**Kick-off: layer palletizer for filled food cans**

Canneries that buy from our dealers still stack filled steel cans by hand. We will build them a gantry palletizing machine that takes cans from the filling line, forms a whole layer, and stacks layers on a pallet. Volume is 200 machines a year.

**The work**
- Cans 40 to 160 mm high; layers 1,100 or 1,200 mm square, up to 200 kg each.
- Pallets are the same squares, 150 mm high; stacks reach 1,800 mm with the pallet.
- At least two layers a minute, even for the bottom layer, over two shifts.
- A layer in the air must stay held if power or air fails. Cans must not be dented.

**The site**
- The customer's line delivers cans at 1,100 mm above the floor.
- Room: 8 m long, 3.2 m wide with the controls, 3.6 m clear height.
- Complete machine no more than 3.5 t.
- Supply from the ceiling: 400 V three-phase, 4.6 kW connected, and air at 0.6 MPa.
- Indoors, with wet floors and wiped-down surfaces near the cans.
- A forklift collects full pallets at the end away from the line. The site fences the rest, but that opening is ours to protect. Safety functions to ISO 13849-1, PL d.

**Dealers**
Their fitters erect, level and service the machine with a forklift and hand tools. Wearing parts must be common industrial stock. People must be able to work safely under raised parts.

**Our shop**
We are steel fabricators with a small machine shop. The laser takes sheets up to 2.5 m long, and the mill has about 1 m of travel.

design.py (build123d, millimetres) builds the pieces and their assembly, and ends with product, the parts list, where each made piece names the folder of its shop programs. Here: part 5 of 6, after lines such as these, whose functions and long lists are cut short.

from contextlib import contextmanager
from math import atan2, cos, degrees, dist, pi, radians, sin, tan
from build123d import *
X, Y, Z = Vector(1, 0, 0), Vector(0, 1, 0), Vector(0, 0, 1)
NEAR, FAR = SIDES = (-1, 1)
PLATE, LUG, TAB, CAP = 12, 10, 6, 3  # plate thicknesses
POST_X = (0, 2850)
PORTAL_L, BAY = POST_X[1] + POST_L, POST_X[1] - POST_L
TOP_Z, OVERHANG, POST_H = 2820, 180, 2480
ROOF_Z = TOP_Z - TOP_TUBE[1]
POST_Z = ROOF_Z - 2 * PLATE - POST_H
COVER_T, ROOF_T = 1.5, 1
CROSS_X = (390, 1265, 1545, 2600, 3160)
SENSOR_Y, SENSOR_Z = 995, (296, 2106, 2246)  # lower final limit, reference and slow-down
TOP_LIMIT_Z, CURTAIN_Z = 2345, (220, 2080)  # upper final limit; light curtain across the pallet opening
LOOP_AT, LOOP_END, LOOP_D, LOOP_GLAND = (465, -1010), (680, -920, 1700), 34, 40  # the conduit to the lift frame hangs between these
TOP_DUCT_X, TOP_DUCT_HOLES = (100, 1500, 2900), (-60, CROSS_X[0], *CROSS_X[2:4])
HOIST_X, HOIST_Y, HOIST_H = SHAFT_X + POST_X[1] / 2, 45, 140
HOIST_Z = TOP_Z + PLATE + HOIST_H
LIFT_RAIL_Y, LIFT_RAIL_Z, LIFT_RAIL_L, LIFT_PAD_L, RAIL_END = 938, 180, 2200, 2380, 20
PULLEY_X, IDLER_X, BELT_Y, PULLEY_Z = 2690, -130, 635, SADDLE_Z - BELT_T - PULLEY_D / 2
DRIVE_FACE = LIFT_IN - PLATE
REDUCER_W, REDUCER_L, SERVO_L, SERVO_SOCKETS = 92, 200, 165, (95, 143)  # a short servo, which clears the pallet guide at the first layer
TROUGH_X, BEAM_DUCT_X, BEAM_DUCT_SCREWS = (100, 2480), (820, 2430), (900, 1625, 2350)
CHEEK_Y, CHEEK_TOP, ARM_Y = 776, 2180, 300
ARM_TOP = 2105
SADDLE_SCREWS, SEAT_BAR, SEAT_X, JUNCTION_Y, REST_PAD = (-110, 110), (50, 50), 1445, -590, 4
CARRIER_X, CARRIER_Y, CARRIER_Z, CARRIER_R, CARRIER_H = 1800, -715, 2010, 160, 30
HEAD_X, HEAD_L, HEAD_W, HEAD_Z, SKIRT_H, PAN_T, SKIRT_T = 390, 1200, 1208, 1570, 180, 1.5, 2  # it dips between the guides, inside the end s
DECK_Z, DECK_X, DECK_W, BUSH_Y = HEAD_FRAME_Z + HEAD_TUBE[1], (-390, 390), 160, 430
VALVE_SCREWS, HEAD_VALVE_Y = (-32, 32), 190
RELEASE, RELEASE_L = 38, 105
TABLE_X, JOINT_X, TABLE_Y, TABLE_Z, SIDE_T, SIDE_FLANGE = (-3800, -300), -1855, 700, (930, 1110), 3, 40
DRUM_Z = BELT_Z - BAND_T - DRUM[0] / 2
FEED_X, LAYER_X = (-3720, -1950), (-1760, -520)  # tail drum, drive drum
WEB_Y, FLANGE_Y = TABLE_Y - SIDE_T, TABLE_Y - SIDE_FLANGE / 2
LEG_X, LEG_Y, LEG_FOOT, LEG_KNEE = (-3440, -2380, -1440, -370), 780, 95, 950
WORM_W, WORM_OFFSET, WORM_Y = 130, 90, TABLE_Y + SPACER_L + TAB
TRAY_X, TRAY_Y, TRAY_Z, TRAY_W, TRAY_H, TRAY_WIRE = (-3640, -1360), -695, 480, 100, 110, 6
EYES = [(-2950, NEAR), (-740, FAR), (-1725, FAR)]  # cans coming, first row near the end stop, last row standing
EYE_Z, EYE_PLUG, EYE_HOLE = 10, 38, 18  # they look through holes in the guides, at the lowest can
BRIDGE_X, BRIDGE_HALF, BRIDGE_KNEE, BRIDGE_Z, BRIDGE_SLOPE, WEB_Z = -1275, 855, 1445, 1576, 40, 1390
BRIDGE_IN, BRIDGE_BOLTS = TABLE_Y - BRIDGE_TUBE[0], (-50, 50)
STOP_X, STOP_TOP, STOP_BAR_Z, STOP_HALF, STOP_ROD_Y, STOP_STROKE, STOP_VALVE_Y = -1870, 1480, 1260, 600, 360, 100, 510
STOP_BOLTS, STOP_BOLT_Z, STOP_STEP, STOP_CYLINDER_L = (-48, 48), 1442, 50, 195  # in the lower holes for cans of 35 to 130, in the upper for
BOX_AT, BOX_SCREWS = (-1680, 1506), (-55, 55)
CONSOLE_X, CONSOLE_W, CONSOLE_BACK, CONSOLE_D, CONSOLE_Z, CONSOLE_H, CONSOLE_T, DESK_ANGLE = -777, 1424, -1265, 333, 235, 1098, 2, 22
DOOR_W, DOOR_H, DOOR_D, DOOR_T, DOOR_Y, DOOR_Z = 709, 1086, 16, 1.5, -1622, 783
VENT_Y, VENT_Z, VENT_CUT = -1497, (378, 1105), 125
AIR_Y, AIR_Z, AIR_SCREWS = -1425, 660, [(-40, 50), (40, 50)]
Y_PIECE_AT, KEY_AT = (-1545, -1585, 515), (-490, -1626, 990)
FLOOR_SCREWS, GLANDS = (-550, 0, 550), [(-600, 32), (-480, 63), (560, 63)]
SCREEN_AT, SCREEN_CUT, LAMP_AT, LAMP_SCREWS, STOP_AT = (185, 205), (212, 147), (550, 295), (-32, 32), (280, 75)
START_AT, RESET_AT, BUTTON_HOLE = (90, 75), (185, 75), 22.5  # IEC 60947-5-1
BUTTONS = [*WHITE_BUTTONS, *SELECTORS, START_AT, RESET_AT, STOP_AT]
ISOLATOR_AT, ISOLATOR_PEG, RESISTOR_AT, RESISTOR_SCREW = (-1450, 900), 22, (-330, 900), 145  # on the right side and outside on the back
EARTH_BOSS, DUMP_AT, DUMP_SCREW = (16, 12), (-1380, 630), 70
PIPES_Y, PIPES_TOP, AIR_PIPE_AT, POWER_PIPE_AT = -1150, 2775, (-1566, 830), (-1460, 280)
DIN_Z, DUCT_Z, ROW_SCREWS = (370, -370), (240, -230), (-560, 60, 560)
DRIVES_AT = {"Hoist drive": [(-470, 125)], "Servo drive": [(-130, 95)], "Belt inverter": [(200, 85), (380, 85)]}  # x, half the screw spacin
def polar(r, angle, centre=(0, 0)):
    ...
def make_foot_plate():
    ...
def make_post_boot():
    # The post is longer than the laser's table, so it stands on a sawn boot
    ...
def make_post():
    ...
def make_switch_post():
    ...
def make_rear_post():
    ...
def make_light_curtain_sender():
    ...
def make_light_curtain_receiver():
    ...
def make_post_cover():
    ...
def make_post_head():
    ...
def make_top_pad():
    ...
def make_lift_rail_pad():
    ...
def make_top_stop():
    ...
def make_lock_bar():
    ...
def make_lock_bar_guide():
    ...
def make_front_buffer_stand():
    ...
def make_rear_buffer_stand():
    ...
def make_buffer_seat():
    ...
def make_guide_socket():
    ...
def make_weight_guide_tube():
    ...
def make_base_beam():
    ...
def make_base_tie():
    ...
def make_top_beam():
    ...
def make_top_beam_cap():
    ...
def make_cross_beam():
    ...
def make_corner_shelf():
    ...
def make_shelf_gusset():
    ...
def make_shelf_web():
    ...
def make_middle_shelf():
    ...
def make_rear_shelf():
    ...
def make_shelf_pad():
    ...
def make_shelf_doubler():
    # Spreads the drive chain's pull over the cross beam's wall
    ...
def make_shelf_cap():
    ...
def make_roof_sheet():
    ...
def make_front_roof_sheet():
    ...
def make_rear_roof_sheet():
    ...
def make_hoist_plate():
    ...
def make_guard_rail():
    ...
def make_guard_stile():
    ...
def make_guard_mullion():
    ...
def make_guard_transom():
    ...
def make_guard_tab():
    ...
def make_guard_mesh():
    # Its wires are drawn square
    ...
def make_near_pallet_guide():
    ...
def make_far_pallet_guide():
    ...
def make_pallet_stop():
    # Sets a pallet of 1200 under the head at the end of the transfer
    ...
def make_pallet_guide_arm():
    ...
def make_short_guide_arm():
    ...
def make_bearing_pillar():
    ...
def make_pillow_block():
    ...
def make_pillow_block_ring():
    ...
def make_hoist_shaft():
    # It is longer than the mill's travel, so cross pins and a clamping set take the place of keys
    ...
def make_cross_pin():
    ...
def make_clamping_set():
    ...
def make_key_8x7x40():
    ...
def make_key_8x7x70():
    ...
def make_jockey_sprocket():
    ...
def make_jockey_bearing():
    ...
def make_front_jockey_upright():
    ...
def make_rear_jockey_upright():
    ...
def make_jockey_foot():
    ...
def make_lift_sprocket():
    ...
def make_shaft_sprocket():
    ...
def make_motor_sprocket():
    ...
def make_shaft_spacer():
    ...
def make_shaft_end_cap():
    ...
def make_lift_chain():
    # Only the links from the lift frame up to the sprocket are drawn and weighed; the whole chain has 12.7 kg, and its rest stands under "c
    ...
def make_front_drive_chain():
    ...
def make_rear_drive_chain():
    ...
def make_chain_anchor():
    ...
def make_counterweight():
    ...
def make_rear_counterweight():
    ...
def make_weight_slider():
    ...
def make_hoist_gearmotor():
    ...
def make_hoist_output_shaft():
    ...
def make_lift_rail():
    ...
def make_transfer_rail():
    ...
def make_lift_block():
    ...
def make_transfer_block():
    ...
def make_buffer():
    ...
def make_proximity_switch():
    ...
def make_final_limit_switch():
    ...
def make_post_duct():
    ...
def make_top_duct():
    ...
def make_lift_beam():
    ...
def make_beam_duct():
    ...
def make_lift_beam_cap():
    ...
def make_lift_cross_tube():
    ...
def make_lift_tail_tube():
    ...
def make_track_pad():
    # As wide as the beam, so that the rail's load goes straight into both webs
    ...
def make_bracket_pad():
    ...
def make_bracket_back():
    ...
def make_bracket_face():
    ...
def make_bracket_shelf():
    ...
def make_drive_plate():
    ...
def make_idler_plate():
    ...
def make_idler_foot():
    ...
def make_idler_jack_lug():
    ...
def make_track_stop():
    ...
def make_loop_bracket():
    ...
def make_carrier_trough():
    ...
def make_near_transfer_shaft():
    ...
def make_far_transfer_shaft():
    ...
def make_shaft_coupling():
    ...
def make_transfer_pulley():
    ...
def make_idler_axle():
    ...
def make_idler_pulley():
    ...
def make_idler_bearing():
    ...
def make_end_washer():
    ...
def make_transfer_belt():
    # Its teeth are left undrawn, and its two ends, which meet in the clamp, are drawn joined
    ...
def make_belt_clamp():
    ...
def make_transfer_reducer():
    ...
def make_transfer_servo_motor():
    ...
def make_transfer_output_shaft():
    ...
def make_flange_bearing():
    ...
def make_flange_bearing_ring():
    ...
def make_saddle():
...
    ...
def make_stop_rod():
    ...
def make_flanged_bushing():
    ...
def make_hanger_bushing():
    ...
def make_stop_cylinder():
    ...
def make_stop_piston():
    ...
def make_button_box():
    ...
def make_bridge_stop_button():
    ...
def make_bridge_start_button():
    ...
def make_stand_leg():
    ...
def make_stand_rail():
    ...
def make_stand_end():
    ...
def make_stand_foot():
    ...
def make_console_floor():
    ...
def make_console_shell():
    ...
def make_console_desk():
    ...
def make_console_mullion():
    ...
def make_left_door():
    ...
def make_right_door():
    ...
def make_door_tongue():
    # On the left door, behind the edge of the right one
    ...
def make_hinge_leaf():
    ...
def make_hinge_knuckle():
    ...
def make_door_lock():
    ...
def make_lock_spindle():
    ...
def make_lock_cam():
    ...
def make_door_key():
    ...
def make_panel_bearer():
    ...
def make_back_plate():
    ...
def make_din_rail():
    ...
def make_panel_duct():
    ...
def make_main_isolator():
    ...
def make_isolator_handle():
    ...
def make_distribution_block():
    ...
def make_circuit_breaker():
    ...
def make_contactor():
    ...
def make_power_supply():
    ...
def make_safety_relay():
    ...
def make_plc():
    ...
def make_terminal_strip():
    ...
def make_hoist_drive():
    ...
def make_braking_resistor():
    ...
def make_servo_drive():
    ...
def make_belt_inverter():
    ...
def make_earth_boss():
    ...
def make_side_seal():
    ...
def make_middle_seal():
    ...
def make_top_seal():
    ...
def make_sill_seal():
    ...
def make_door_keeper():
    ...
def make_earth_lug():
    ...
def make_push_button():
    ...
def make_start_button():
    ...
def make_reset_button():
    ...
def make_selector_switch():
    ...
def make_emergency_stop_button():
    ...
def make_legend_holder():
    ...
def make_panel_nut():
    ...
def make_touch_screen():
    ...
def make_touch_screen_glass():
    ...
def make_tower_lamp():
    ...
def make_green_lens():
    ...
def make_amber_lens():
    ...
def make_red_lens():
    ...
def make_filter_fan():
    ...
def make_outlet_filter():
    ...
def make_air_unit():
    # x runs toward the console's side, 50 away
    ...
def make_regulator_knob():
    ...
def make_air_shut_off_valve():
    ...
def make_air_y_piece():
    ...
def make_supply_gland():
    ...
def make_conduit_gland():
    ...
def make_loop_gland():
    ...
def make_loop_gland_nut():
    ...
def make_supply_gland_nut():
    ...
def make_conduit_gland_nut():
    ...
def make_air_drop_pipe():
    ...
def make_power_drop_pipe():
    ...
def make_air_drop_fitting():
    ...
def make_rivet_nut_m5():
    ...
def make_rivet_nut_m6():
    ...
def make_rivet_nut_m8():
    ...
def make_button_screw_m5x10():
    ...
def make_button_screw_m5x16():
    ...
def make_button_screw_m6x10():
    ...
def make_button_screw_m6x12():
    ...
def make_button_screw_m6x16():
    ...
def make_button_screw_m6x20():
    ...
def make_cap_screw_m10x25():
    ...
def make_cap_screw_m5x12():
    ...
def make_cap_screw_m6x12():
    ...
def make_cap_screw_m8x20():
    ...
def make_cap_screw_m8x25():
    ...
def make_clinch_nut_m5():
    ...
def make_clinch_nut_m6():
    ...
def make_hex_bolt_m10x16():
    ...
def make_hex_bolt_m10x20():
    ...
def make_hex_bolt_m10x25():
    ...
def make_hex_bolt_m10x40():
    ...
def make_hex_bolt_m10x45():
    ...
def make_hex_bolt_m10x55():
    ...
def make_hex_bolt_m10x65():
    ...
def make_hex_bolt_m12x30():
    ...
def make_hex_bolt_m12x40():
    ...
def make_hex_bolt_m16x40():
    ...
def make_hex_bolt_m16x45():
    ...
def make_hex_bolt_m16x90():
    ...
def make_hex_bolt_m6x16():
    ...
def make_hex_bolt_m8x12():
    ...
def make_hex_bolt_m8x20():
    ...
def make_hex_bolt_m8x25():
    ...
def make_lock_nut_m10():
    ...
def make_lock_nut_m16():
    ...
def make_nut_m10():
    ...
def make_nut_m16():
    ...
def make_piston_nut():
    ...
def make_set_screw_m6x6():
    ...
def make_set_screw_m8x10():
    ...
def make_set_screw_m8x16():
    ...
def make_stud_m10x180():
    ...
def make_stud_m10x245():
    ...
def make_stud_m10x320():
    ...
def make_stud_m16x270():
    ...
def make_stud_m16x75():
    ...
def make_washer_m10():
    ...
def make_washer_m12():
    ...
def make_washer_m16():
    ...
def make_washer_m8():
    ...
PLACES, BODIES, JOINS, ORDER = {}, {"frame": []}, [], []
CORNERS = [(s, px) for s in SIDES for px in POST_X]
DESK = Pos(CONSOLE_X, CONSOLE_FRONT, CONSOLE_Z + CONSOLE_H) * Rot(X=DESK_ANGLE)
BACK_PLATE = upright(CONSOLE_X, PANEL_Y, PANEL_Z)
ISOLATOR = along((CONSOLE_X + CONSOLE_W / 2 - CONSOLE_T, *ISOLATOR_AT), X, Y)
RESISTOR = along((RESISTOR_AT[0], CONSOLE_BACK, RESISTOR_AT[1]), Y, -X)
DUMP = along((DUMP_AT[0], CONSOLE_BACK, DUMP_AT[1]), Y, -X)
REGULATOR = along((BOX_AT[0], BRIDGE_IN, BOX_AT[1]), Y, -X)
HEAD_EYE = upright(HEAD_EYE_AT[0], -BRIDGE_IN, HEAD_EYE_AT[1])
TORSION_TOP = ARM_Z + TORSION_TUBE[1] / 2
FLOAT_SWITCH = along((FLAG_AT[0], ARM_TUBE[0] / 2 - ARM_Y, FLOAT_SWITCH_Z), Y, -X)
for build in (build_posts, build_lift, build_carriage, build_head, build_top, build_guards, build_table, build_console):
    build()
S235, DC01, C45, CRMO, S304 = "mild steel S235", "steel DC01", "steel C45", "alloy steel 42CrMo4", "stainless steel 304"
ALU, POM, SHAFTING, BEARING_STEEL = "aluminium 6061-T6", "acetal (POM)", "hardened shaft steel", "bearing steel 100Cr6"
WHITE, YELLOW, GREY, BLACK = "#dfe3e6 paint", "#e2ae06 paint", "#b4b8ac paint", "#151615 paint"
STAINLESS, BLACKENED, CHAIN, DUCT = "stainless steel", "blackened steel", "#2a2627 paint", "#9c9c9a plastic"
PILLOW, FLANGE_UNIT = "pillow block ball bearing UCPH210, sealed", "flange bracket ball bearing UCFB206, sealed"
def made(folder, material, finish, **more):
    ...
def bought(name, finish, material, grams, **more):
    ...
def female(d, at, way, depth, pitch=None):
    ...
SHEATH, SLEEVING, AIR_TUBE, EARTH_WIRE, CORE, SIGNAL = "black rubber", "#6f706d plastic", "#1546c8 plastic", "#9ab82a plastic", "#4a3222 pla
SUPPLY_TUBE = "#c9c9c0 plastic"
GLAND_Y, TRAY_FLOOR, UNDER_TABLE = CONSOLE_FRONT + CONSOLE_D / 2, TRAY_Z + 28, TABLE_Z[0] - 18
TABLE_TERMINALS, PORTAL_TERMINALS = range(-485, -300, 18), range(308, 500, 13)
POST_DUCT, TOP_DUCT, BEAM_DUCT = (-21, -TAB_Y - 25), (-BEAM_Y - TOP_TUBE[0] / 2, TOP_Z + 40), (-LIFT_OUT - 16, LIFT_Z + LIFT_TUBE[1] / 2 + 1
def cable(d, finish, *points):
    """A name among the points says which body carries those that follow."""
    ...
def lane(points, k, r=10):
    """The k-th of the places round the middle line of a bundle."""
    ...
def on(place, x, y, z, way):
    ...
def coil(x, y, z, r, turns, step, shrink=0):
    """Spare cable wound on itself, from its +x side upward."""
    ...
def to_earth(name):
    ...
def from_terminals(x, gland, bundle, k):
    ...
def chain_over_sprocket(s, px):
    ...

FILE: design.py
def console_cables():
    def wire(d, finish, row, a, b):
        """From one unit's terminal through the slots of a duct to another's."""
        y, run, ends = DUCT_Z[row], 1 if b[0] > a[0] else -1, [1 if q[1] > DUCT_Z[row] else -1 for q in (a, b)]
        xa, xb = (50 * round(q[0] / 50) for q in (a, b))
        inside = [(xa + 24 * run, y, a[2], run * X), (xb - 24 * run, y, b[2], run * X)] * (xa != xb)
        points = [(*a, -ends[0] * Y), *[(xa, y + k * ends[0], a[2], -ends[0] * Y) for k in (34, 26)], *inside,
                  *[(xb, y + k * ends[1], b[2], ends[1] * Y) for k in (26, 34)], (*b, ends[1] * Y)]
        return cable(d, finish, *[on(BACK_PLATE, *q) for q in points])

    def down(d, a, b):
        """From a unit on the upper rail, between the drives, to a terminal."""
        way = X if b > a else -X
        points = [(*rail(a, 100), -Y), (a, DUCT_Z[1] - 35, 45, -Y), ((a + b) / 2, DUCT_Z[1] - 70, 35, way), (*strip(b), -Y)]
        return cable(d, SIGNAL, *[on(BACK_PLATE, *q) for q in points])

    def desk(at, z, x):
        start, end = on(DESK, *at, z, -Z), on(BACK_PLATE, x, DIN_Z[0] + 50, 45, -Y)
        return cable(4, SIGNAL, start, on(DESK, *at, -65, -Z), ((start[0] + end[0]) / 2, (start[1] + end[1]) / 2, end[2] + 55), end)

    rail = lambda x, h: (x, DIN_Z[0] - h / 2, 45)
    drive = lambda name, x, side: (x, side * (DRIVES_AT[name][0][1] - 12), 45)
    strip = lambda x: (x, DIN_Z[1] + 30, 25)
    x, block, feed = CONSOLE_X + GLANDS[0][0], on(BACK_PLATE, -520, DIN_Z[0] + 45, 40, -Y), on(ISOLATOR, -10, -40, -40, Y)
    string = lambda s: [on(DESK, STOP_AT[0] + s * 11, STOP_AT[1], 20, Y)[:3], (KEY_AT[0] + 4 * s, DOOR_Y + 2, 1340), *[(KEY_AT[0], KEY_AT[1] - 1 + 3 * s, z) for z in (1310, 1260, KEY_AT[2] + 20)]]
    drives = [("Hoist drive", -450, PORTAL_TERMINALS[0]), ("Servo drive", -150, PORTAL_TERMINALS[3]), ("Belt inverter", 200, TABLE_TERMINALS[0]), ("Belt inverter", 400, TABLE_TERMINALS[1])]
    pe = lambda x: on(BACK_PLATE, x, DIN_Z[1] - 30, 25, -Y)
    return [
        cable(22, SHEATH, (POWER_PIPE_AT[0], PIPES_Y, PIPES_TOP, -Z), (POWER_PIPE_AT[0], PIPES_Y, POWER_PIPE_AT[1] - 20, -Z), (-1415, -1200, 140), (x - 5, -1300, 118, -Y),
              (x, GLAND_Y + 80, 120, -Y), (x, GLAND_Y, 200, Z), (x, GLAND_Y, 400, Z), (x + 110, feed[1], 500, X), (feed[0] - 110, feed[1], 500, X), (*feed[:2], 610, Z), feed),
        cable(12, CORE, on(ISOLATOR, 0, 40, -40, Y), (feed[0], feed[1], 1190, Z), (feed[0] - 70, feed[1], 1260, -X), (block[0] + 90, -1400, 1270, -X), block),
        cable(5, EARTH_WIRE, on(ISOLATOR, 22, -40, -40, -Y), (feed[0], -1410, 560, -Z), (feed[0] - 90, -1380, 350, -X), (CONSOLE_X - 20, -1350, 345, -X), (*pe(-80)[:3], Z)),
        cable(5, EARTH_WIRE, pe(-260), on(BACK_PLATE, -330, DIN_Z[1] - 70, 15, -X), on(BACK_PLATE, -560, DIN_Z[1] - 60, 15, -X), to_earth("back plate")),
        cable(5, EARTH_WIRE, pe(-230), to_earth("cabinet")),
        *[cable(5, EARTH_WIRE, pe(-230 + 15 * k), (CONSOLE_X - 230 + k * 100, -1500, 290, k * X), (CONSOLE_X + k * 560, -1530, 280, k * X), door, to_earth(door))
          for k, door in zip(SIDES, ("left door", "right door"))],
        *[wire(7, CORE, 0, rail(-500, 90), rail(x, 85)) for x in (-450, -400, -350, -250, -200)],
        wire(7, CORE, 0, rail(-450, 85), rail(-150, 80)), wire(7, CORE, 0, rail(-150, 80), rail(-100, 80)), wire(7, CORE, 0, rail(-100, 80), drive("Hoist drive", -500, 1)),
        *[wire(7, CORE, 0, rail(a, 85), drive(name, x, 1)) for a, (name, x, _) in zip((-400, -350, -250), drives[1:])],
        wire(6, CORE, 0, rail(-200, 85), rail(0, 125)),
        *[wire(4, SIGNAL, 0, rail(0, 125), rail(x, 100)) for x in (100, 200)],
        *[wire(4, SIGNAL, 0, rail(100, 100), rail(x, 80)) for x in (-150, -100)],
        *[wire(4, SIGNAL, 0, rail(a, 100), drive(name, x, 1)) for name, x, _ in drives for a in (100, 250)],
        *[wire(7, CORE, 1, drive(name, x, -1), strip(to)) for name, x, to in drives],
        *[wire(6, finish, 1, drive(name, x, -1), strip(PORTAL_TERMINALS[k]))  # brake, encoders, braking resistor
          for finish, name, x, k in ((CORE, "Hoist drive", -412, 1), (SIGNAL, "Hoist drive", -490, 2), (SIGNAL, "Servo drive", -105, 4), (CORE, "Hoist drive", -510, 12))],
        *[down(8, 300, x) for x in (TABLE_TERMINALS[4], -150, PORTAL_TERMINALS[7])],  # PLC to the sensors' and valves' terminals, and the fan's
        *[down(6, 100, x) for x in (*TABLE_TERMINALS[2::6], *PORTAL_TERMINALS[6:10:3], PORTAL_TERMINALS[11])],  # safety relay to the bridge's stop button, dump valve, final limits, light curtain
        *[desk(q, -41, 110 if q in (STOP_AT, RESET_AT) else 185 + 12 * k) for k, q in enumerate(BUTTONS)], desk(SCREEN_AT, -38, 310), desk(LAMP_AT, CONSOLE_T, 335),
        cable(4, SIGNAL, on(BACK_PLATE, -150, DIN_Z[1] - 30, 25, -Y), (-1150, VENT_Y, 330), (CONSOLE_X - CONSOLE_W / 2 + 55, VENT_Y, VENT_Z[0], -X)),
        cable(2, "#8a8d80 plastic", *string(NEAR), "key", (KEY_AT[0], KEY_AT[1] - 1, KEY_AT[2] + 12, Y), "frame", *string(FAR)[::-1]),
    ]


TABLE_BUNDLE = [(CONSOLE_X + GLANDS[1][0], GLAND_Y, CONSOLE_Z - 30, -Z), (-1400, -1428, 72, -X), (-1545, -1395, 108), (-1655, -1320, 67), (-1685, -1215, 75), (-1640, -1100, 165),
                (-1575, -980, 315), (-1535, -860, 450), (-1585, -750, 520), (-1740, TRAY_Y, TRAY_FLOOR + 10, -X)]
ALONG_BUNDLE = [(-1575, -1540, 380), (-1600, -1440, 210), (-1675, -1335, 105), (-1705, -1225, 110), (-1650, -1125, 200), (-1570, -1010, 340), (-1525, -875, 485)]


def table_cables():
    lead = lambda d, k, *way: cable(d, SHEATH, *from_terminals(TABLE_TERMINALS[k], 1, TABLE_BUNDLE, k), *way)
    x, up, valve_z = LEG_X[0] + 75, BRIDGE_X - BRIDGE_HALF - 15, STOP_TOP + 91
    tray = [(-2300, TRAY_Y - 15, TRAY_FLOOR, -X), (x + 80, TRAY_Y - 15, TRAY_FLOOR, -X), (x, TRAY_Y - 15, 600, Z), (x, TRAY_Y - 15, 830, Z)]
    across = [*tray, (x, -630, UNDER_TABLE, Y), (x, 600, UNDER_TABLE, Y), (x + 80, FLANGE_Y, UNDER_TABLE, X), (up - 130, FLANGE_Y, UNDER_TABLE, X)]
    bridge = [*across, (up - 30, TABLE_Y + 22, UNDER_TABLE + 10), (up, TABLE_Y + 25, 1010, Z), (up, TABLE_Y + 25, 1450, Z)]
    motor = lambda drum: [(drum - WORM_OFFSET - 108, -930, 740, Z), (drum - WORM_OFFSET - 108, -WORM_Y - WORM_W / 2 - 76, DRUM_Z - 254, Y)]
    eye = lambda x, s: [(x, s * (FLANGE_Y + 50), TABLE_Z[1] + EYE_PLUG - 22, Z), (x, s * (FLANGE_Y + 30), TABLE_Z[1] + EYE_PLUG, -s * Y)]
    (yx, yy, yz), air_x = Y_PIECE_AT, CONSOLE_X - CONSOLE_W / 2 - 50
    return [
        cable(50, SLEEVING, *TABLE_BUNDLE),
        cable(5, EARTH_WIRE, *from_terminals(TABLE_TERMINALS[7], 1, TABLE_BUNDLE, 7), (-1790, -668, 490, -Z), (-1740, TRAY_Y + 40, 465, X), to_earth("table")),
        lead(11, 0, (-2080, TRAY_Y, TRAY_FLOOR, -X), (-2160, -705, 565), (-2170, -765, 620), (-2150, -880, 665), *motor(FEED_X[1])),
        lead(11, 1, (-1800, -720, 520, -X), (-1845, -692, 545), (-1800, -665, 565, X), (-1340, TRAY_Y, 520, X), (-950, -720, 545), (-760, -860, 625), *motor(LAYER_X[1])),
        lead(5, 10, (-1790, -712, 512, -X), (-1825, -692, 528), (-1790, -675, 545, X), (-1340, TRAY_Y + 14, 520, X), (-600, -715, 560), (-450, -715, 720, Z), (-450, -715, 1300, Z),
             (-560, -700, 1405), on(HEAD_EYE, 0, -29, 18, Y)),
        lead(10, 2, (-2230, TRAY_Y - 20, TRAY_FLOOR + 15, -X), (-2305, -715, 600, Z), (-2305, -715, 900, Z), (-2260, -712, 1030), (-2150, -712, 1105), (-2088, -710, 1190, Z),
             (-2085, -708, 1400, Z), (-1990, -695, 1500), (BOX_AT[0] - 92, -BRIDGE_IN - 30, BOX_AT[1], X)),
        lead(6, 3, *lane(tray, 3), (x + 80, -690, UNDER_TABLE, X), (-3200, -665, 890), (-3100, -660, 785, X), *coil(-3095, -660, 855, 68, 8, -6, 6), (-3015, -712, 945),
             *coil(-2980, -708, 1073, 33, 2, -6), *eye(*EYES[0])),
        lead(6, 4, *lane(across, 4), (EYES[1][0] - 130, FLANGE_Y, UNDER_TABLE, X), (EYES[1][0] - 30, TABLE_Y + 15, UNDER_TABLE + 10), *eye(*EYES[1])),
        lead(6, 9, *lane(across, 9), (EYES[2][0] - 200, FLANGE_Y, UNDER_TABLE, X), (EYES[2][0] - 120, TABLE_Y + 18, UNDER_TABLE + 20), (EYES[2][0] - 100, TABLE_Y + 25, 1070), *eye(*EYES[2])),
        cable(7, SHEATH, *from_terminals(TABLE_TERMINALS[8], 1, TABLE_BUNDLE[:1], 8), (-1270, -1350, 115, Y), (-1290, -1280, 115, Y), (DUMP_AT[0] + 70, CONSOLE_BACK + 40, 200, Z), on(DUMP, -70, -50, 40, Y)),
        lead(7, 5, *lane(bridge, 5), (-2060, 690, 1620), (-1930, 620, 1660), (STOP_X, STOP_VALVE_Y + 82, STOP_TOP + 105, -Z)),
        lead(5, 6, *lane(bridge, 6), (-2050, 680, 1640), (-1930, 430, 1690), (-1900, 200, 1660), (STOP_X - 20, 52, 1630, -Y)),
        cable(12, SUPPLY_TUBE, (AIR_PIPE_AT[0], PIPES_Y, AIR_PIPE_AT[1] - 125, -Z), (-1535, -1195, 620), on(DUMP, 54, -30, 40, -X)),
        cable(12, SUPPLY_TUBE, on(DUMP, 54, 30, 40, X), (-1510, -1245, AIR_Z), (air_x, AIR_Y + 110, AIR_Z, -Y)),
        cable(12, AIR_TUBE, (air_x, AIR_Y - 120, AIR_Z, -Y), (yx, yy - 5, AIR_Z - 50, -Z), "Y piece", (yx, yy, yz + 30, -Z), (yx, yy, yz - 2, -Z)),
        cable(12, AIR_TUBE, "Y piece", (yx, yy + 11, yz - 12, -Z), (yx, yy + 11, yz - 34, -Z), "frame", *lane(ALONG_BUNDLE, 0, 6), (-1585, -755, 556), (-1750, -718, 555, -X), (x + 80, -720, 540, -X), *lane(bridge[2:-1], 7),
              (up, TABLE_Y + 14, 1420, Z), (up + 70, TABLE_Y + 12, BOX_AT[1] - 15, X), on(REGULATOR, 44, -15, 52, -X)),
        cable(12, AIR_TUBE, on(REGULATOR, 44, 15, 52, X), (up + 80, TABLE_Y + 14, BOX_AT[1] + 15, -X), (up + 22, TABLE_Y + 10, 1575, Z),
              (-2105, 680, 1635), (-2010, 620, 1688), (-1900, 535, 1655), (STOP_X, STOP_VALVE_Y, valve_z, -Z)),
        cable(10, AIR_TUBE, (STOP_X - 38, STOP_VALVE_Y + 22, STOP_TOP + 30, -X), (-1950, 550, 1570), (-2010, 620, 1672), (-2095, 685, 1610),
              (up + 20, TABLE_Y + 20, 1450, -Z), (up + 20, TABLE_Y + 6, 1130, -Z)),  # exhaust, led away from the cans
        cable(10, AIR_TUBE, (STOP_X, STOP_VALVE_Y - 24, valve_z, Z), (-1905, 400, 1655), (-1890, 250, 1668), (STOP_X, 79, STOP_TOP + STOP_CYLINDER_L - 9, -Y)),
        cable(10, AIR_TUBE, (STOP_X, STOP_VALVE_Y + 24, valve_z, Z), (-1915, 450, 1665), (-1915, 290, 1625), (-1880, 170, 1515), (STOP_X, 79, STOP_TOP + 9, -Y)),
    ]


def portal_cables():
    floor = [(CONSOLE_X + GLANDS[2][0], GLAND_Y, CONSOLE_Z - 30, -Z), (-50, GLAND_Y, 35, X), (200, -1460, 25), (380, -1565, 25), (560, -1530, 25), (740, -1345, 25), (800, -1225, 85),
             (770, -1095, 125), (640, -1030, 122), (500, -1105, 125), (400, -1230, 85), (260, -1300, 25), (70, -1290, 25), (-15, -1180, 75), (*POST_DUCT, POST_Z + 38, Z)]
    top = [(*POST_DUCT, POST_Z + POST_H - 45, Z), (-50, -1080, 2640), (-125, -1025, 2690), (-160, -1015, 2790, Z), (-135, -1010, 2850), (TOP_DUCT_HOLES[0] - 15, -1045, TOP_DUCT[1]),
           (TOP_DUCT_HOLES[0] + 5, -1085, TOP_DUCT[1]), (TOP_DUCT_HOLES[0] + 70, *TOP_DUCT, X)]
    out = lambda x: [*top, (x - 60, *TOP_DUCT, X), (x + 5, -1045, TOP_DUCT[1], Y)]
    hoist = [*floor, *out(CROSS_X[2]), (CROSS_X[2], -850, TOP_Z + 18, Y), (CROSS_X[2], -450, TOP_Z + 18, Y)]
    hanging = [(*LOOP_AT, ROOF_Z - ROOF_T - 30, -Z), (*LOOP_AT, 950, -Z), "lift", (*LOOP_END[:2], LOOP_END[2] - 30, Z)]  # 2800 long, for the whole lift
    loop = [*out(CROSS_X[0]), (435, -1000, TOP_DUCT[1] - 5), (*LOOP_AT, TOP_Z - 30, -Z), *hanging, (*LOOP_END[:2], LOOP_END[2] + 25, Z)]
    run = lambda x, k, way: (x, CARRIER_Y, CARRIER_Z + k * (CARRIER_R - CARRIER_H / 2), way)
    box_x, box_y, box_z = SEAT_X, JUNCTION_Y, TORSION_TOP + 32
    carrier = [*loop, (635, -925, 1770, -X), (590, -915, 1715, -Z), (570, -850, 1662, Y), (460, -745, 1660, -X), (160, -730, 1680), (25, CARRIER_Y, 1790, Z), run(TROUGH_X[0], -1, X), "carriage", run(CARRIER_X - 100, -1, X), run(CARRIER_X, -1, X),
               *[(x, CARRIER_Y, z) for a in range(-60, 61, 30) for x, z in [polar(CARRIER_R - CARRIER_H / 2, a, (CARRIER_X, CARRIER_Z))]], run(CARRIER_X, 1, -X), run(box_x - 40, 1, -X)]
    lead = lambda d, finish, k, bundle, *way: cable(d, finish, *from_terminals(PORTAL_TERMINALS[k], 2, bundle, k), *way)
    servo = lambda dz, z: [(BEAM_DUCT_X[0] - 20, BEAM_DUCT[0], BEAM_DUCT[1] + dz, X), (BEAM_DUCT_X[1], BEAM_DUCT[0], BEAM_DUCT[1] + dz, X), (2500 + dz, -890, 1720, -Z),
                           (2510 + dz, -830, 1620), (PULLEY_X - 62, REDUCER_W / 2 - DRIVE_FACE, PULLEY_Z - REDUCER_L - z, X)]
    arm = [(1280, -ARM_Y, ARM_TOP + 16, -X), (950, -ARM_Y, ARM_TOP + 16, -X)]
    branch = lambda k, *way: cable(5, SHEATH, "carriage", (box_x - 21 + 14 * k, box_y + 45, box_z, Y), *lane([(1420, -380, box_z), *arm], k, 7), *way)
    deck, (x0, x1) = DECK_Z + PLATE, (HEAD_X + x for x in DECK_X)
    port = lambda k, way=Z: (x0, HEAD_VALVE_Y + 24 * k, deck + 91, way)
    yx, yy, yz = Y_PIECE_AT
    return [
        cable(50, SLEEVING, *floor), cable(LOOP_D, SLEEVING, *hanging),
        lead(5, SHEATH, 9, floor + out(CROSS_X[3]), *[(CROSS_X[3] + x, y, TOP_Z + 6, Y) for x, y in ((0, -900), (0, 100), (-42, 190), (-42, 330), (0, 420), (0, 940))],
             (2700, 1035, TOP_Z + 6), (2800, 1050, 2700, -Z),
             (POST_X[1] - 24, 1060, TOP_LIMIT_Z + 35, -Z), (POST_X[1] - 24, SENSOR_Y + 35, TOP_LIMIT_Z, -Y)),
        *[lead(5, SHEATH, k, [*floor, *top, (PORTAL_L + 5, *TOP_DUCT, X)], (PORTAL_L + 25, -1050, TOP_Z - 20, Y), (PORTAL_L + 12, s * LIFT_RAIL_Y - 50, TOP_Z - 25, Y),
               (PORTAL_L + 12, s * LIFT_RAIL_Y, ROOF_Z, -Z), (PORTAL_L + 22, s * LIFT_RAIL_Y, CURTAIN_Z[1] - 15, -Z)) for k, s in zip((10, 11), SIDES)],
        lead(9, SHEATH, 12, floor[:1], (-260, -1350, 115, Y), (-300, -1270, 115, Y), (RESISTOR_AT[0], CONSOLE_BACK + 40, 200, Z), on(RESISTOR, 0, 12 - RESISTOR_SCREW, 40, Y)),
        lead(5, EARTH_WIRE, 13, floor[:-2], (45, -1200, 45), to_earth("portal")),
        lead(5, EARTH_WIRE, 14, floor + loop, to_earth("lift")),
        *[lead(d, SHEATH, k, hoist, (HOIST_X + x - 30, -210, 3020), (HOIST_X + x, HOIST_Y - 57.5, HOIST_Z + 125, Y)) for k, (d, x) in enumerate(((13, 245), (7, 295)))],
        lead(7, SHEATH, 2, hoist, (1850, -250, 2880), (HOIST_X + 630, HOIST_Y - 35, HOIST_Z, Y)),
        lead(11, SHEATH, 3, floor + loop, *servo(10, SERVO_SOCKETS[0])),
        lead(7, SHEATH, 4, floor + loop, *servo(-10, SERVO_SOCKETS[1])),
        lead(9, SHEATH, 5, floor + loop, *lane(carrier[len(loop):], 0, 6), (box_x - 105, -680, 2140), (box_x - 95, box_y - 20, box_z), (box_x - 35, box_y, box_z, X)),
        *[lead(5, SHEATH, 6 + k, floor, (-24, -1090, slot - 40, Z), (-24, -1068, slot, Y), (-24, -SENSOR_Y - 35, z, Y)) for k, z in enumerate(SENSOR_Z) for slot in [z - (z - POST_Z) % 20]],
        *[cable(CARRIER_H, "black plastic", "lift", (TROUGH_X[0], y, *run(0, -1, X)[2:]), "carriage", (CARRIER_X - 100, y, *run(0, -1, X)[2:])) for y in (CARRIER_Y - 15, CARRIER_Y + 15)],
        branch(0, (830, -245, 2115), on(FLOAT_SWITCH, 0, 35, 24, -Y)),
        branch(1, (750, -200, 2115), "head", (330, 170, 1925), (110, 240, 1930), (x0 + 25, HEAD_VALVE_Y + 76, deck + 140), (x0, HEAD_VALVE_Y + 82, deck + 105, -Z)),
        branch(2, (750, -210, 2110), "head", (300, -170, 1890), (x0, -56, deck + 50, Y)),
        branch(3, (880, -225, 2105), "head", (x1 + 45, -130, 1890), (x1, -56, deck + 50, Y)),
        cable(12, SHEATH, "Y piece", (yx, yy - 11, yz - 12, -Z), (yx, yy - 11, yz - 34, -Z), "frame", *lane(ALONG_BUNDLE, 1.3, 6), (-1520, -760, 550), (-1440, -715, 535, X), (-1300, -715, 525, X), (-450, -725, 480, X), (-250, -800, 330),
              (-215, -1000, 170), (-140, -1090, 115), (-55, -1105, 125), *lane([floor[-1], *loop], 9), *lane(carrier[len(loop):], 1.3, 6), (1320, -620, 2150), (1335, -400, 2130), *lane(arm, 4, 7),
              (750, -185, 2115), "head", (330, 140, 1925), (130, HEAD_VALVE_Y, 1930, -X), (x0 + 45, HEAD_VALVE_Y, deck + 136, -X), port(0, -Z)),
        cable(8, AIR_TUBE, "head", port(-1), (x0 + 35, 160, deck + 128), (x0 + 70, 145, deck + 70), (x0 + 38, 128, deck + 15), (x0, 79, deck + 9, -Y)),
        cable(8, AIR_TUBE, "head", port(1), (x0 - 35, 200, deck + 135), (x0 - 45, 145, deck + 112), (x0, 79, deck + RELEASE_L - 9, -Y)),
        *[cable(8, AIR_TUBE, "head", port(k), (x0 + 40, port(k)[1], deck + 125, X), (x0 + 300, port(k)[1], deck + z + 10), (x1 - 70, 195, deck + z, X), (x1, 79, deck + z, -Y))
          for k, z in ((-1, 9), (1, RELEASE_L - 9))],
    ]


def cables():
    return [*[chain_over_sprocket(s, px) for s, px in CORNERS], *console_cables(), *table_cables(), *portal_cables()]


def placed(piece, shape):
    return [place * shape for place in PLACES[piece]]


if __name__ == "__main__":
    assembly = Compound(children=[
        *placed("Foot plate", make_foot_plate()),  # Foot plate
        *placed("Post boot", make_post_boot()),  # Post boot
        *placed("Post", make_post()),  # Post
        *placed("Switch post", make_switch_post()),  # Switch post
        *placed("Rear post", make_rear_post()),  # Rear post
        *placed("Light curtain sender", make_light_curtain_sender()),  # Light curtain sender
        *placed("Light curtain receiver", make_light_curtain_receiver()),  # Light curtain receiver
        *placed("Post cover", make_post_cover()),  # Post cover
        *placed("Post head", make_post_head()),  # Post head
        *placed("Top pad", make_top_pad()),  # Top pad
        *placed("Lift rail pad", make_lift_rail_pad()),  # Lift rail pad
        *placed("Top stop", make_top_stop()),  # Top stop
        *placed("Lock bar", make_lock_bar()),  # Lock bar
        *placed("Lock bar guide", make_lock_bar_guide()),  # Lock bar guide
        *placed("Front buffer stand", make_front_buffer_stand()),  # Front buffer stand
        *placed("Rear buffer stand", make_rear_buffer_stand()),  # Rear buffer stand
        *placed("Buffer seat", make_buffer_seat()),  # Buffer seat
        *placed("Guide socket", make_guide_socket()),  # Guide socket
        *placed("Weight guide tube", make_weight_guide_tube()),  # Weight guide tube
        *placed("Base beam", make_base_beam()),  # Base beam
        *placed("Base tie", make_base_tie()),  # Base tie
        *placed("Top beam", make_top_beam()),  # Top beam
        *placed("Top beam cap", make_top_beam_cap()),  # Top beam cap
        *placed("Cross beam", make_cross_beam()),  # Cross beam
        *placed("Corner shelf", make_corner_shelf()),  # Corner shelf
        *placed("Shelf gusset", make_shelf_gusset()),  # Shelf gusset
        *placed("Shelf web", make_shelf_web()),  # Shelf web
        *placed("Middle shelf", make_middle_shelf()),  # Middle shelf
        *placed("Rear shelf", make_rear_shelf()),  # Rear shelf
        *placed("Shelf pad", make_shelf_pad()),  # Shelf pad
        *placed("Shelf doubler", make_shelf_doubler()),  # Shelf doubler
        *placed("Shelf cap", make_shelf_cap()),  # Shelf cap
        *placed("Roof sheet", make_roof_sheet()),  # Roof sheet
        *placed("Front roof sheet", make_front_roof_sheet()),  # Front roof sheet
        *placed("Rear roof sheet", make_rear_roof_sheet()),  # Rear roof sheet
        *placed("Hoist plate", make_hoist_plate()),  # Hoist plate
        *placed("Guard rail", make_guard_rail()),  # Guard rail
        *placed("Guard stile", make_guard_stile()),  # Guard stile
        *placed("Guard mullion", make_guard_mullion()),  # Guard mullion
        *placed("Guard transom", make_guard_transom()),  # Guard transom
        *placed("Guard tab", make_guard_tab()),  # Guard tab
        *placed("Guard mesh", make_guard_mesh()),  # Guard mesh
        *placed("Near pallet guide", make_near_pallet_guide()),  # Near pallet guide
        *placed("Far pallet guide", make_far_pallet_guide()),  # Far pallet guide
        *placed("Pallet stop", make_pallet_stop()),  # Pallet stop
        *placed("Pallet guide arm", make_pallet_guide_arm()),  # Pallet guide arm
        *placed("Short guide arm", make_short_guide_arm()),  # Short guide arm
        *placed("Bearing pillar", make_bearing_pillar()),  # Bearing pillar
        *placed("Pillow block", make_pillow_block()),  # Pillow block
        *placed("Pillow block ring", make_pillow_block_ring()),  # Pillow block ring
        *placed("Hoist shaft", make_hoist_shaft()),  # Hoist shaft
        *placed("Cross pin", make_cross_pin()),  # Cross pin
        *placed("Clamping set", make_clamping_set()),  # Clamping set
        *placed("Key 8x7x40", make_key_8x7x40()),  # Key 8x7x40
        *placed("Key 8x7x70", make_key_8x7x70()),  # Key 8x7x70
        *placed("Lift sprocket", make_lift_sprocket()),  # Lift sprocket
        *placed("Shaft sprocket", make_shaft_sprocket()),  # Shaft sprocket
        *placed("Motor sprocket", make_motor_sprocket()),  # Motor sprocket
        *placed("Jockey sprocket", make_jockey_sprocket()),  # Jockey sprocket
        *placed("Jockey bearing", make_jockey_bearing()),  # Jockey bearing
        *placed("Front jockey upright", make_front_jockey_upright()),  # Front jockey upright
        *placed("Rear jockey upright", make_rear_jockey_upright()),  # Rear jockey upright
        *placed("Jockey foot", make_jockey_foot()),  # Jockey foot
        *placed("Shaft spacer", make_shaft_spacer()),  # Shaft spacer
        *placed("Shaft end cap", make_shaft_end_cap()),  # Shaft end cap
        *placed("Lift chain", make_lift_chain()),  # Lift chain
        *placed("Front drive chain", make_front_drive_chain()),  # Front drive chain
        *placed("Rear drive chain", make_rear_drive_chain()),  # Rear drive chain
        *placed("Chain anchor", make_chain_anchor()),  # Chain anchor
        *placed("Counterweight", make_counterweight()),  # Counterweight
        *placed("Rear counterweight", make_rear_counterweight()),  # Rear counterweight
        *placed("Weight slider", make_weight_slider()),  # Weight slider
        *placed("Hoist gearmotor", make_hoist_gearmotor()),  # Hoist gearmotor
        *placed("Hoist output shaft", make_hoist_output_shaft()),  # Hoist output shaft
        *placed("Lift rail", make_lift_rail()),  # Lift rail
        *placed("Transfer rail", make_transfer_rail()),  # Transfer rail
        *placed("Lift block", make_lift_block()),  # Lift block
        *placed("Transfer block", make_transfer_block()),  # Transfer block
        *placed("Buffer", make_buffer()),  # Buffer
        *placed("Proximity switch", make_proximity_switch()),  # Proximity switch
        *placed("Final limit switch", make_final_limit_switch()),  # Final limit switch
        *placed("Post duct", make_post_duct()),  # Post duct
        *placed("Top duct", make_top_duct()),  # Top duct
        *placed("Lift beam", make_lift_beam()),  # Lift beam
        *placed("Beam duct", make_beam_duct()),  # Beam duct
        *placed("Lift beam cap", make_lift_beam_cap()),  # Lift beam cap
        *placed("Lift cross tube", make_lift_cross_tube()),  # Lift cross tube
        *placed("Lift tail tube", make_lift_tail_tube()),  # Lift tail tube
        *placed("Track pad", make_track_pad()),  # Track pad
        *placed("Bracket pad", make_bracket_pad()),  # Bracket pad
        *placed("Bracket back", make_bracket_back()),  # Bracket back
        *placed("Bracket face", make_bracket_face()),  # Bracket face
        *placed("Bracket shelf", make_bracket_shelf()),  # Bracket shelf
        *placed("Drive plate", make_drive_plate()),  # Drive plate
        *placed("Idler plate", make_idler_plate()),  # Idler plate
        *placed("Idler foot", make_idler_foot()),  # Idler foot
        *placed("Idler jack lug", make_idler_jack_lug()),  # Idler jack lug
        *placed("Track stop", make_track_stop()),  # Track stop
        *placed("Loop bracket", make_loop_bracket()),  # Loop bracket
        *placed("Carrier trough", make_carrier_trough()),  # Carrier trough
        *placed("Near transfer shaft", make_near_transfer_shaft()),  # Near transfer shaft
        *placed("Far transfer shaft", make_far_transfer_shaft()),  # Far transfer shaft
        *placed("Shaft coupling", make_shaft_coupling()),  # Shaft coupling
        *placed("Transfer pulley", make_transfer_pulley()),  # Transfer pulley
        *placed("Idler axle", make_idler_axle()),  # Idler axle
        *placed("Idler pulley", make_idler_pulley()),  # Idler pulley
        *placed("Idler bearing", make_idler_bearing()),  # Idler bearing
        *placed("End washer", make_end_washer()),  # End washer
        *placed("Transfer belt", make_transfer_belt()),  # Transfer belt
        *placed("Belt clamp", make_belt_clamp()),  # Belt clamp
        *placed("Transfer reducer", make_transfer_reducer()),  # Transfer reducer
        *placed("Transfer servo motor", make_transfer_servo_motor()),  # Transfer servo motor
        *placed("Transfer output shaft", make_transfer_output_shaft()),  # Transfer output shaft
        *placed("Flange bearing", make_flange_bearing()),  # Flange bearing
        *placed("Flange bearing ring", make_flange_bearing_ring()),  # Flange bearing ring
        *placed("Saddle", make_saddle()),  # Saddle
        *placed("Carriage cheek", make_carriage_cheek()),  # Carriage cheek
        *placed("Carriage tube", make_carriage_tube()),  # Carriage tube
        *placed("Carriage stub", make_carriage_stub()),  # Carriage stub
        *placed("Carriage arm", make_carriage_arm()),  # Carriage arm
        *placed("Arm end cap", make_arm_end_cap()),  # Arm end cap
        *placed("Bushing pad", make_bushing_pad()),  # Bushing pad
        *placed("Nose beam", make_nose_beam()),  # Nose beam
        *placed("Bar cap", make_bar_cap()),  # Bar cap
        *placed("Rest pad", make_rest_pad()),  # Rest pad
        *placed("Rest knob", make_rest_knob()),  # Rest knob
        *placed("Hanger sleeve", make_hanger_sleeve()),  # Hanger sleeve
        *placed("Hanger pad", make_hanger_pad()),  # Hanger pad
        *placed("Hanger foot", make_hanger_foot()),  # Hanger foot
        *placed("Hanger rod", make_hanger_rod()),  # Hanger rod
        *placed("Hanger bushing", make_hanger_bushing()),  # Hanger bushing
        *placed("Arm cap", make_arm_cap()),  # Arm cap
        *placed("Float target", make_float_target()),  # Float target
        *placed("Saddle cover", make_saddle_cover()),  # Saddle cover
        *placed("Carrier seat", make_carrier_seat()),  # Carrier seat
        *placed("Cable carrier", make_cable_carrier()),  # Cable carrier
        *placed("Junction box", make_junction_box()),  # Junction box
        *placed("Head side tube", make_head_side_tube()),  # Head side tube
        *placed("Head end tube", make_head_end_tube()),  # Head end tube
        *placed("Head spar", make_head_spar()),  # Head spar
        *placed("Head deck", make_head_deck()),  # Head deck
        *placed("Head curb", make_head_curb()),  # Head curb
        *placed("Curb tab", make_curb_tab()),  # Curb tab
        *placed("Rod pad", make_rod_pad()),  # Rod pad
        *placed("Piston pad", make_piston_pad()),  # Piston pad
        *placed("Stripper pan", make_stripper_pan()),  # Stripper pan
        *placed("Side skirt", make_side_skirt()),  # Side skirt
        *placed("Pan rib", make_pan_rib()),  # Pan rib
        *placed("Magnet plate", make_magnet_plate()),  # Magnet plate

        *placed("Magnet rib", make_magnet_rib()),  # Magnet rib
        *placed("Magnet stringer", make_magnet_stringer()),  # Magnet stringer
        *placed("Magnet bar", make_magnet_bar()),  # Magnet bar
        *placed("Guide rod", make_guide_rod()),  # Guide rod
        *placed("Rod collar", make_rod_collar()),  # Rod collar
        *placed("Guide housing", make_guide_housing()),  # Guide housing
        *placed("Linear bushing", make_linear_bushing()),  # Linear bushing
        *placed("Release cylinder", make_release_cylinder()),  # Release cylinder
        *placed("Release piston", make_release_piston()),  # Release piston
        *placed("Piston nut", make_piston_nut()),  # Piston nut
        *placed("Solenoid valve", make_solenoid_valve()),  # Solenoid valve
        *placed("Valve coil", make_valve_coil()),  # Valve coil
        *placed("Stop valve", make_stop_valve()),  # Stop valve
        *placed("Stop valve coil", make_stop_valve_coil()),  # Stop valve coil
        *placed("Stop regulator", make_stop_regulator()),  # Stop regulator
        *placed("Dump valve", make_dump_valve()),  # Dump valve
        *placed("Far feed side", make_far_feed_side()),  # Far feed side
        *placed("Near feed side", make_near_feed_side()),  # Near feed side
        *placed("Far layer side", make_far_layer_side()),  # Far layer side
        *placed("Near layer side", make_near_layer_side()),  # Near layer side
        *placed("Splice plate", make_splice_plate()),  # Splice plate
        *placed("Joint tube", make_joint_tube()),  # Joint tube
        *placed("Middle leg", make_middle_leg()),  # Middle leg
        *placed("Dead plate", make_dead_plate()),  # Dead plate
        *placed("Bed bearer", make_bed_bearer()),  # Bed bearer
        *placed("Bearer end", make_bearer_end()),  # Bearer end
        *placed("Feed bed", make_feed_bed()),  # Feed bed
        *placed("Layer bed", make_layer_bed()),  # Layer bed
        *placed("Feed bed rib", make_feed_bed_rib()),  # Feed bed rib
        *placed("Layer bed rib", make_layer_bed_rib()),  # Layer bed rib
        *placed("Drum shell", make_drum_shell()),  # Drum shell
        *placed("Drum hub", make_drum_hub()),  # Drum hub
        *placed("Drum journal", make_drum_journal()),  # Drum journal
        *placed("Drum drive journal", make_drum_drive_journal()),  # Drum drive journal
        *placed("Take-up plate", make_take_up_plate()),  # Take-up plate
        *placed("Take-up end", make_take_up_end()),  # Take-up end
        *placed("Feed belt", make_feed_belt()),  # Feed belt
        *placed("Layer belt", make_layer_belt()),  # Layer belt
        *placed("Worm gearbox", make_worm_gearbox()),  # Worm gearbox
        *placed("Worm gearbox seal", make_worm_gearbox_seal()),  # Worm gearbox seal
        *placed("Worm output shaft", make_worm_output_shaft()),  # Worm output shaft
        *placed("Belt motor", make_belt_motor()),  # Belt motor
        *placed("Belt motor fan cowl", make_belt_motor_fan_cowl()),  # Belt motor fan cowl
        *placed("Spacer", make_spacer()),  # Spacer
        *placed("Table leg", make_table_leg()),  # Table leg
        *placed("Leg knee", make_leg_knee()),  # Leg knee
        *placed("Leg plate", make_leg_plate()),  # Leg plate
        *placed("Leg backing plate", make_leg_backing_plate()),  # Leg backing plate
        *placed("Leg plug", make_leg_plug()),  # Leg plug
        *placed("Leg rung", make_leg_rung()),  # Leg rung
        *placed("Leg strut", make_leg_strut()),  # Leg strut
        *placed("Leg brace", make_leg_brace()),  # Leg brace
        *placed("Levelling foot", make_levelling_foot()),  # Levelling foot
        *placed("Levelling spindle", make_levelling_spindle()),  # Levelling spindle
        *placed("Tray arm", make_tray_arm()),  # Tray arm
        *placed("Wire tray", make_wire_tray()),  # Wire tray
        *placed("Tray clip", make_tray_clip()),  # Tray clip
        *placed("Guide post", make_guide_post()),  # Guide post
        *placed("Guide pin", make_guide_pin()),  # Guide pin
        *placed("Guide bar", make_guide_bar()),  # Guide bar
        *placed("Infeed guide bar", make_infeed_guide_bar()),  # Infeed guide bar
        *placed("Fishplate", make_fishplate()),  # Fishplate
        *placed("Guide strip", make_guide_strip()),  # Guide strip
        *placed("End stop angle", make_end_stop_angle()),  # End stop angle
        *placed("End stop face", make_end_stop_face()),  # End stop face
        *placed("Photo sensor", make_photo_sensor()),  # Photo sensor
        *placed("Row sensor", make_row_sensor()),  # Row sensor
        *placed("Head sensor", make_head_sensor()),  # Head sensor
        *placed("Bridge leg", make_bridge_leg()),  # Bridge leg
        *placed("Bridge haunch", make_bridge_haunch()),  # Bridge haunch
        *placed("Bridge top", make_bridge_top()),  # Bridge top
        *placed("Bridge foot", make_bridge_foot()),  # Bridge foot
        *placed("Bridge web", make_bridge_web()),  # Bridge web
        *placed("Spare mount", make_spare_mount()),  # Spare mount
        *placed("Head wear pad", make_head_wear_pad()),  # Head wear pad
        *placed("Stop beam", make_stop_beam()),  # Stop beam
        *placed("Stop beam end", make_stop_beam_end()),  # Stop beam end
        *placed("Stop bar", make_stop_bar()),  # Stop bar
        *placed("Stop rubber", make_stop_rubber()),  # Stop rubber
        *placed("Stop rod", make_stop_rod()),  # Stop rod
        *placed("Flanged bushing", make_flanged_bushing()),  # Flanged bushing
        *placed("Stop cylinder", make_stop_cylinder()),  # Stop cylinder
        *placed("Stop piston", make_stop_piston()),  # Stop piston
        *placed("Button box", make_button_box()),  # Button box
        *placed("Bridge stop button", make_bridge_stop_button()),  # Bridge stop button
        *placed("Bridge start button", make_bridge_start_button()),  # Bridge start button
        *placed("Stand leg", make_stand_leg()),  # Stand leg
        *placed("Stand rail", make_stand_rail()),  # Stand rail
        *placed("Stand end", make_stand_end()),  # Stand end
        *placed("Stand foot", make_stand_foot()),  # Stand foot
        *placed("Console floor", make_console_floor()),  # Console floor
        *placed("Console shell", make_console_shell()),  # Console shell
        *placed("Console desk", make_console_desk()),  # Console desk
        *placed("Console mullion", make_console_mullion()),  # Console mullion
        *placed("Left door", make_left_door()),  # Left door
        *placed("Right door", make_right_door()),  # Right door
        *placed("Door tongue", make_door_tongue()),  # Door tongue
        *placed("Hinge leaf", make_hinge_leaf()),  # Hinge leaf
        *placed("Hinge knuckle", make_hinge_knuckle()),  # Hinge knuckle
        *placed("Door lock", make_door_lock()),  # Door lock
        *placed("Lock spindle", make_lock_spindle()),  # Lock spindle
        *placed("Lock cam", make_lock_cam()),  # Lock cam
        *placed("Door key", make_door_key()),  # Door key
        *placed("Panel bearer", make_panel_bearer()),  # Panel bearer
        *placed("Back plate", make_back_plate()),  # Back plate
        *placed("DIN rail", make_din_rail()),  # DIN rail
        *placed("Panel duct", make_panel_duct()),  # Panel duct
        *placed("Main isolator", make_main_isolator()),  # Main isolator
        *placed("Isolator handle", make_isolator_handle()),  # Isolator handle
        *placed("Distribution block", make_distribution_block()),  # Distribution block
        *placed("Circuit breaker", make_circuit_breaker()),  # Circuit breaker
        *placed("Contactor", make_contactor()),  # Contactor
        *placed("Power supply", make_power_supply()),  # Power supply
        *placed("Safety relay", make_safety_relay()),  # Safety relay
        *placed("PLC", make_plc()),  # PLC
        *placed("Terminal strip", make_terminal_strip()),  # Terminal strip
        *placed("Hoist drive", make_hoist_drive()),  # Hoist drive
        *placed("Braking resistor", make_braking_resistor()),  # Braking resistor
        *placed("Servo drive", make_servo_drive()),  # Servo drive
        *placed("Belt inverter", make_belt_inverter()),  # Belt inverter
        *placed("Earth boss", make_earth_boss()),  # Earth boss
        *placed("Side seal", make_side_seal()),  # Side seal
        *placed("Middle seal", make_middle_seal()),  # Middle seal
        *placed("Top seal", make_top_seal()),  # Top seal
        *placed("Sill seal", make_sill_seal()),  # Sill seal
        *placed("Door keeper", make_door_keeper()),  # Door keeper
        *placed("Earth lug", make_earth_lug()),  # Earth lug
        *placed("Push button", make_push_button()),  # Push button
        *placed("Start button", make_start_button()),  # Start button
        *placed("Reset button", make_reset_button()),  # Reset button
        *placed("Selector switch", make_selector_switch()),  # Selector switch
        *placed("Emergency stop button", make_emergency_stop_button()),  # Emergency stop button
        *placed("Legend holder", make_legend_holder()),  # Legend holder
        *placed("Panel nut", make_panel_nut()),  # Panel nut
        *placed("Touch screen", make_touch_screen()),  # Touch screen
        *placed("Touch screen glass", make_touch_screen_glass()),  # Touch screen glass
        *placed("Tower lamp", make_tower_lamp()),  # Tower lamp
        *placed("Green lens", make_green_lens()),  # Green lens
        *placed("Amber lens", make_amber_lens()),  # Amber lens
        *placed("Red lens", make_red_lens()),  # Red lens
        *placed("Filter fan", make_filter_fan()),  # Filter fan
        *placed("Outlet filter", make_outlet_filter()),  # Outlet filter
        *placed("Air unit", make_air_unit()),  # Air unit
        *placed("Regulator knob", make_regulator_knob()),  # Regulator knob
        *placed("Air shut-off valve", make_air_shut_off_valve()),  # Air shut-off valve
        *placed("Air Y piece", make_air_y_piece()),  # Air Y piece
        *placed("Supply gland", make_supply_gland()),  # Supply gland
        *placed("Conduit gland", make_conduit_gland()),  # Conduit gland
        *placed("Loop gland", make_loop_gland()),  # Loop gland
        *placed("Loop gland nut", make_loop_gland_nut()),  # Loop gland nut
        *placed("Supply gland nut", make_supply_gland_nut()),  # Supply gland nut
        *placed("Conduit gland nut", make_conduit_gland_nut()),  # Conduit gland nut
        *placed("Air drop pipe", make_air_drop_pipe()),  # Air drop pipe
        *placed("Power drop pipe", make_power_drop_pipe()),  # Power drop pipe
        *placed("Air drop fitting", make_air_drop_fitting()),  # Air drop fitting
        *placed("Rivet nut M5", make_rivet_nut_m5()),  # Rivet nut M5
        *placed("Rivet nut M6", make_rivet_nut_m6()),  # Rivet nut M6
        *placed("Rivet nut M8", make_rivet_nut_m8()),  # Rivet nut M8
        *placed("Button screw M5x10", make_button_screw_m5x10()),  # Button screw M5x10
        *placed("Button screw M5x16", make_button_screw_m5x16()),  # Button screw M5x16
        *placed("Button screw M6x10", make_button_screw_m6x10()),  # Button screw M6x10
        *placed("Button screw M6x12", make_button_screw_m6x12()),  # Button screw M6x12
        *placed("Button screw M6x16", make_button_screw_m6x16()),  # Button screw M6x16
        *placed("Button screw M6x20", make_button_screw_m6x20()),  # Button screw M6x20
        *placed("Cap screw M10x25", make_cap_screw_m10x25()),  # Cap screw M10x25
        *placed("Cap screw M5x12", make_cap_screw_m5x12()),  # Cap screw M5x12
        *placed("Cap screw M6x12", make_cap_screw_m6x12()),  # Cap screw M6x12
        *placed("Cap screw M8x20", make_cap_screw_m8x20()),  # Cap screw M8x20
        *placed("Cap screw M8x25", make_cap_screw_m8x25()),  # Cap screw M8x25
        *placed("Clinch nut M5", make_clinch_nut_m5()),  # Clinch nut M5
        *placed("Clinch nut M6", make_clinch_nut_m6()),  # Clinch nut M6
        *placed("Hex bolt M10x16", make_hex_bolt_m10x16()),  # Hex bolt M10x16
        *placed("Hex bolt M10x20", make_hex_bolt_m10x20()),  # Hex bolt M10x20
        *placed("Hex bolt M10x25", make_hex_bolt_m10x25()),  # Hex bolt M10x25
        *placed("Hex bolt M10x40", make_hex_bolt_m10x40()),  # Hex bolt M10x40
        *placed("Hex bolt M10x45", make_hex_bolt_m10x45()),  # Hex bolt M10x45
        *placed("Hex bolt M10x55", make_hex_bolt_m10x55()),  # Hex bolt M10x55
        *placed("Hex bolt M10x65", make_hex_bolt_m10x65()),  # Hex bolt M10x65
        *placed("Hex bolt M12x30", make_hex_bolt_m12x30()),  # Hex bolt M12x30
        *placed("Hex bolt M12x40", make_hex_bolt_m12x40()),  # Hex bolt M12x40
        *placed("Hex bolt M16x40", make_hex_bolt_m16x40()),  # Hex bolt M16x40
        *placed("Hex bolt M16x45", make_hex_bolt_m16x45()),  # Hex bolt M16x45
        *placed("Hex bolt M16x90", make_hex_bolt_m16x90()),  # Hex bolt M16x90
        *placed("Hex bolt M6x16", make_hex_bolt_m6x16()),  # Hex bolt M6x16
        *placed("Hex bolt M8x12", make_hex_bolt_m8x12()),  # Hex bolt M8x12
        *placed("Hex bolt M8x20", make_hex_bolt_m8x20()),  # Hex bolt M8x20
        *placed("Hex bolt M8x25", make_hex_bolt_m8x25()),  # Hex bolt M8x25
        *placed("Lock nut M10", make_lock_nut_m10()),  # Lock nut M10
        *placed("Lock nut M16", make_lock_nut_m16()),  # Lock nut M16
        *placed("Nut M10", make_nut_m10()),  # Nut M10
        *placed("Nut M16", make_nut_m16()),  # Nut M16
        *placed("Set screw M6x6", make_set_screw_m6x6()),  # Set screw M6x6
        *placed("Set screw M8x10", make_set_screw_m8x10()),  # Set screw M8x10
        *placed("Set screw M8x16", make_set_screw_m8x16()),  # Set screw M8x16
        *placed("Stud M10x180", make_stud_m10x180()),  # Stud M10x180
        *placed("Stud M10x245", make_stud_m10x245()),  # Stud M10x245
        *placed("Stud M10x320", make_stud_m10x320()),  # Stud M10x320
        *placed("Stud M16x270", make_stud_m16x270()),  # Stud M16x270
        *placed("Stud M16x75", make_stud_m16x75()),  # Stud M16x75
        *placed("Washer M10", make_washer_m10()),  # Washer M10
        *placed("Washer M12", make_washer_m12()),  # Washer M12
        *placed("Washer M16", make_washer_m16()),  # Washer M16
        *placed("Washer M8", make_washer_m8()),  # Washer M8
    ])

    product = {
        "name": "Gantry robot: four-post magnetic layer palletizer for cans",
        "yearly": 200,
        "pieces": {
            "Foot plate": made("foot_plate", S235, WHITE),
            "Post boot": made("post_boot", S235, WHITE),
            "Post": made("post", S235, WHITE),
            "Switch post": made("switch_post", S235, WHITE),
            "Rear post": made("rear_post", S235, WHITE),
            "Light curtain sender": bought("safety light curtain sender, type 4, 30 mm, 1800 high, 24 V, M12 plug", "#e3c01c paint", ALU, 1900),
            "Light curtain receiver": bought("safety light curtain receiver, type 4, 30 mm, 1800 high, 24 V, M12 plug", "#e3c01c paint", ALU, 1900),
            "Post cover": made("post_cover", DC01, WHITE),
            "Post head": made("post_head", S235, WHITE),
            "Top pad": made("top_pad", S235, WHITE),
            "Lift rail pad": made("lift_rail_pad", S235, WHITE),
            "Top stop": made("top_stop", S235, WHITE),
            "Lock bar": made("lock_bar", S235, WHITE),
            "Lock bar guide": made("lock_bar_guide", S235, WHITE),
            "Front buffer stand": made("front_buffer_stand", S235, WHITE),
            "Rear buffer stand": made("rear_buffer_stand", S235, WHITE),
            "Buffer seat": made("buffer_seat", S235, WHITE),
            "Guide socket": made("guide_socket", S235, WHITE),
            "Weight guide tube": made("weight_guide_tube", S304, STAINLESS),
            "Base beam": made("base_beam", S235, WHITE),
            "Base tie": made("base_tie", S235, WHITE),
            "Top beam": made("top_beam", S235, WHITE),
            "Top beam cap": made("top_beam_cap", S235, WHITE),
            "Cross beam": made("cross_beam", S235, WHITE),
            "Corner shelf": made("corner_shelf", S235, WHITE),
            "Shelf gusset": made("shelf_gusset", S235, WHITE),
            "Shelf web": made("shelf_web", S235, WHITE),
            "Middle shelf": made("middle_shelf", S235, WHITE),
            "Rear shelf": made("rear_shelf", S235, WHITE),
            "Shelf pad": made("shelf_pad", S235, WHITE),
            "Shelf doubler": made("shelf_doubler", S235, WHITE),
            "Shelf cap": made("shelf_cap", S235, WHITE),
            "Roof sheet": made("roof_sheet", DC01, WHITE),
            "Front roof sheet": made("front_roof_sheet", DC01, WHITE),
            "Rear roof sheet": made("rear_roof_sheet", DC01, WHITE),
            "Hoist plate": made("hoist_plate", S235, WHITE),
            "Guard rail": made("guard_rail", S235, YELLOW),
            "Guard stile": made("guard_stile", S235, YELLOW),
            "Guard mullion": made("guard_mullion", S235, YELLOW),
            "Guard transom": made("guard_transom", S235, YELLOW),
            "Guard tab": made("guard_tab", S235, YELLOW),
            "Guard mesh": bought("welded wire mesh panel 22 x 190 x 4", YELLOW, S235, 21500),
            "Near pallet guide": made("near_pallet_guide", S235, YELLOW),
            "Far pallet guide": made("far_pallet_guide", S235, YELLOW),
            "Pallet stop": made("pallet_stop", S235, YELLOW),
            "Pallet guide arm": made("pallet_guide_arm", S235, YELLOW),
            "Short guide arm": made("short_guide_arm", S235, YELLOW),
            "Bearing pillar": made("bearing_pillar", S235, BLACKENED),
            "Pillow block": bought(PILLOW, "#26272b paint", "cast iron", 2700),
            "Pillow block ring": bought(PILLOW, "steel", BEARING_STEEL, 700, threads=[female(8, (35, 0, 26), -X, 10)]),
            "Hoist shaft": made("hoist_shaft", C45, "steel"),
            "Cross pin": bought("heavy slotted spring pin ISO 8752 16 x 90", BLACKENED, "spring steel", 80),
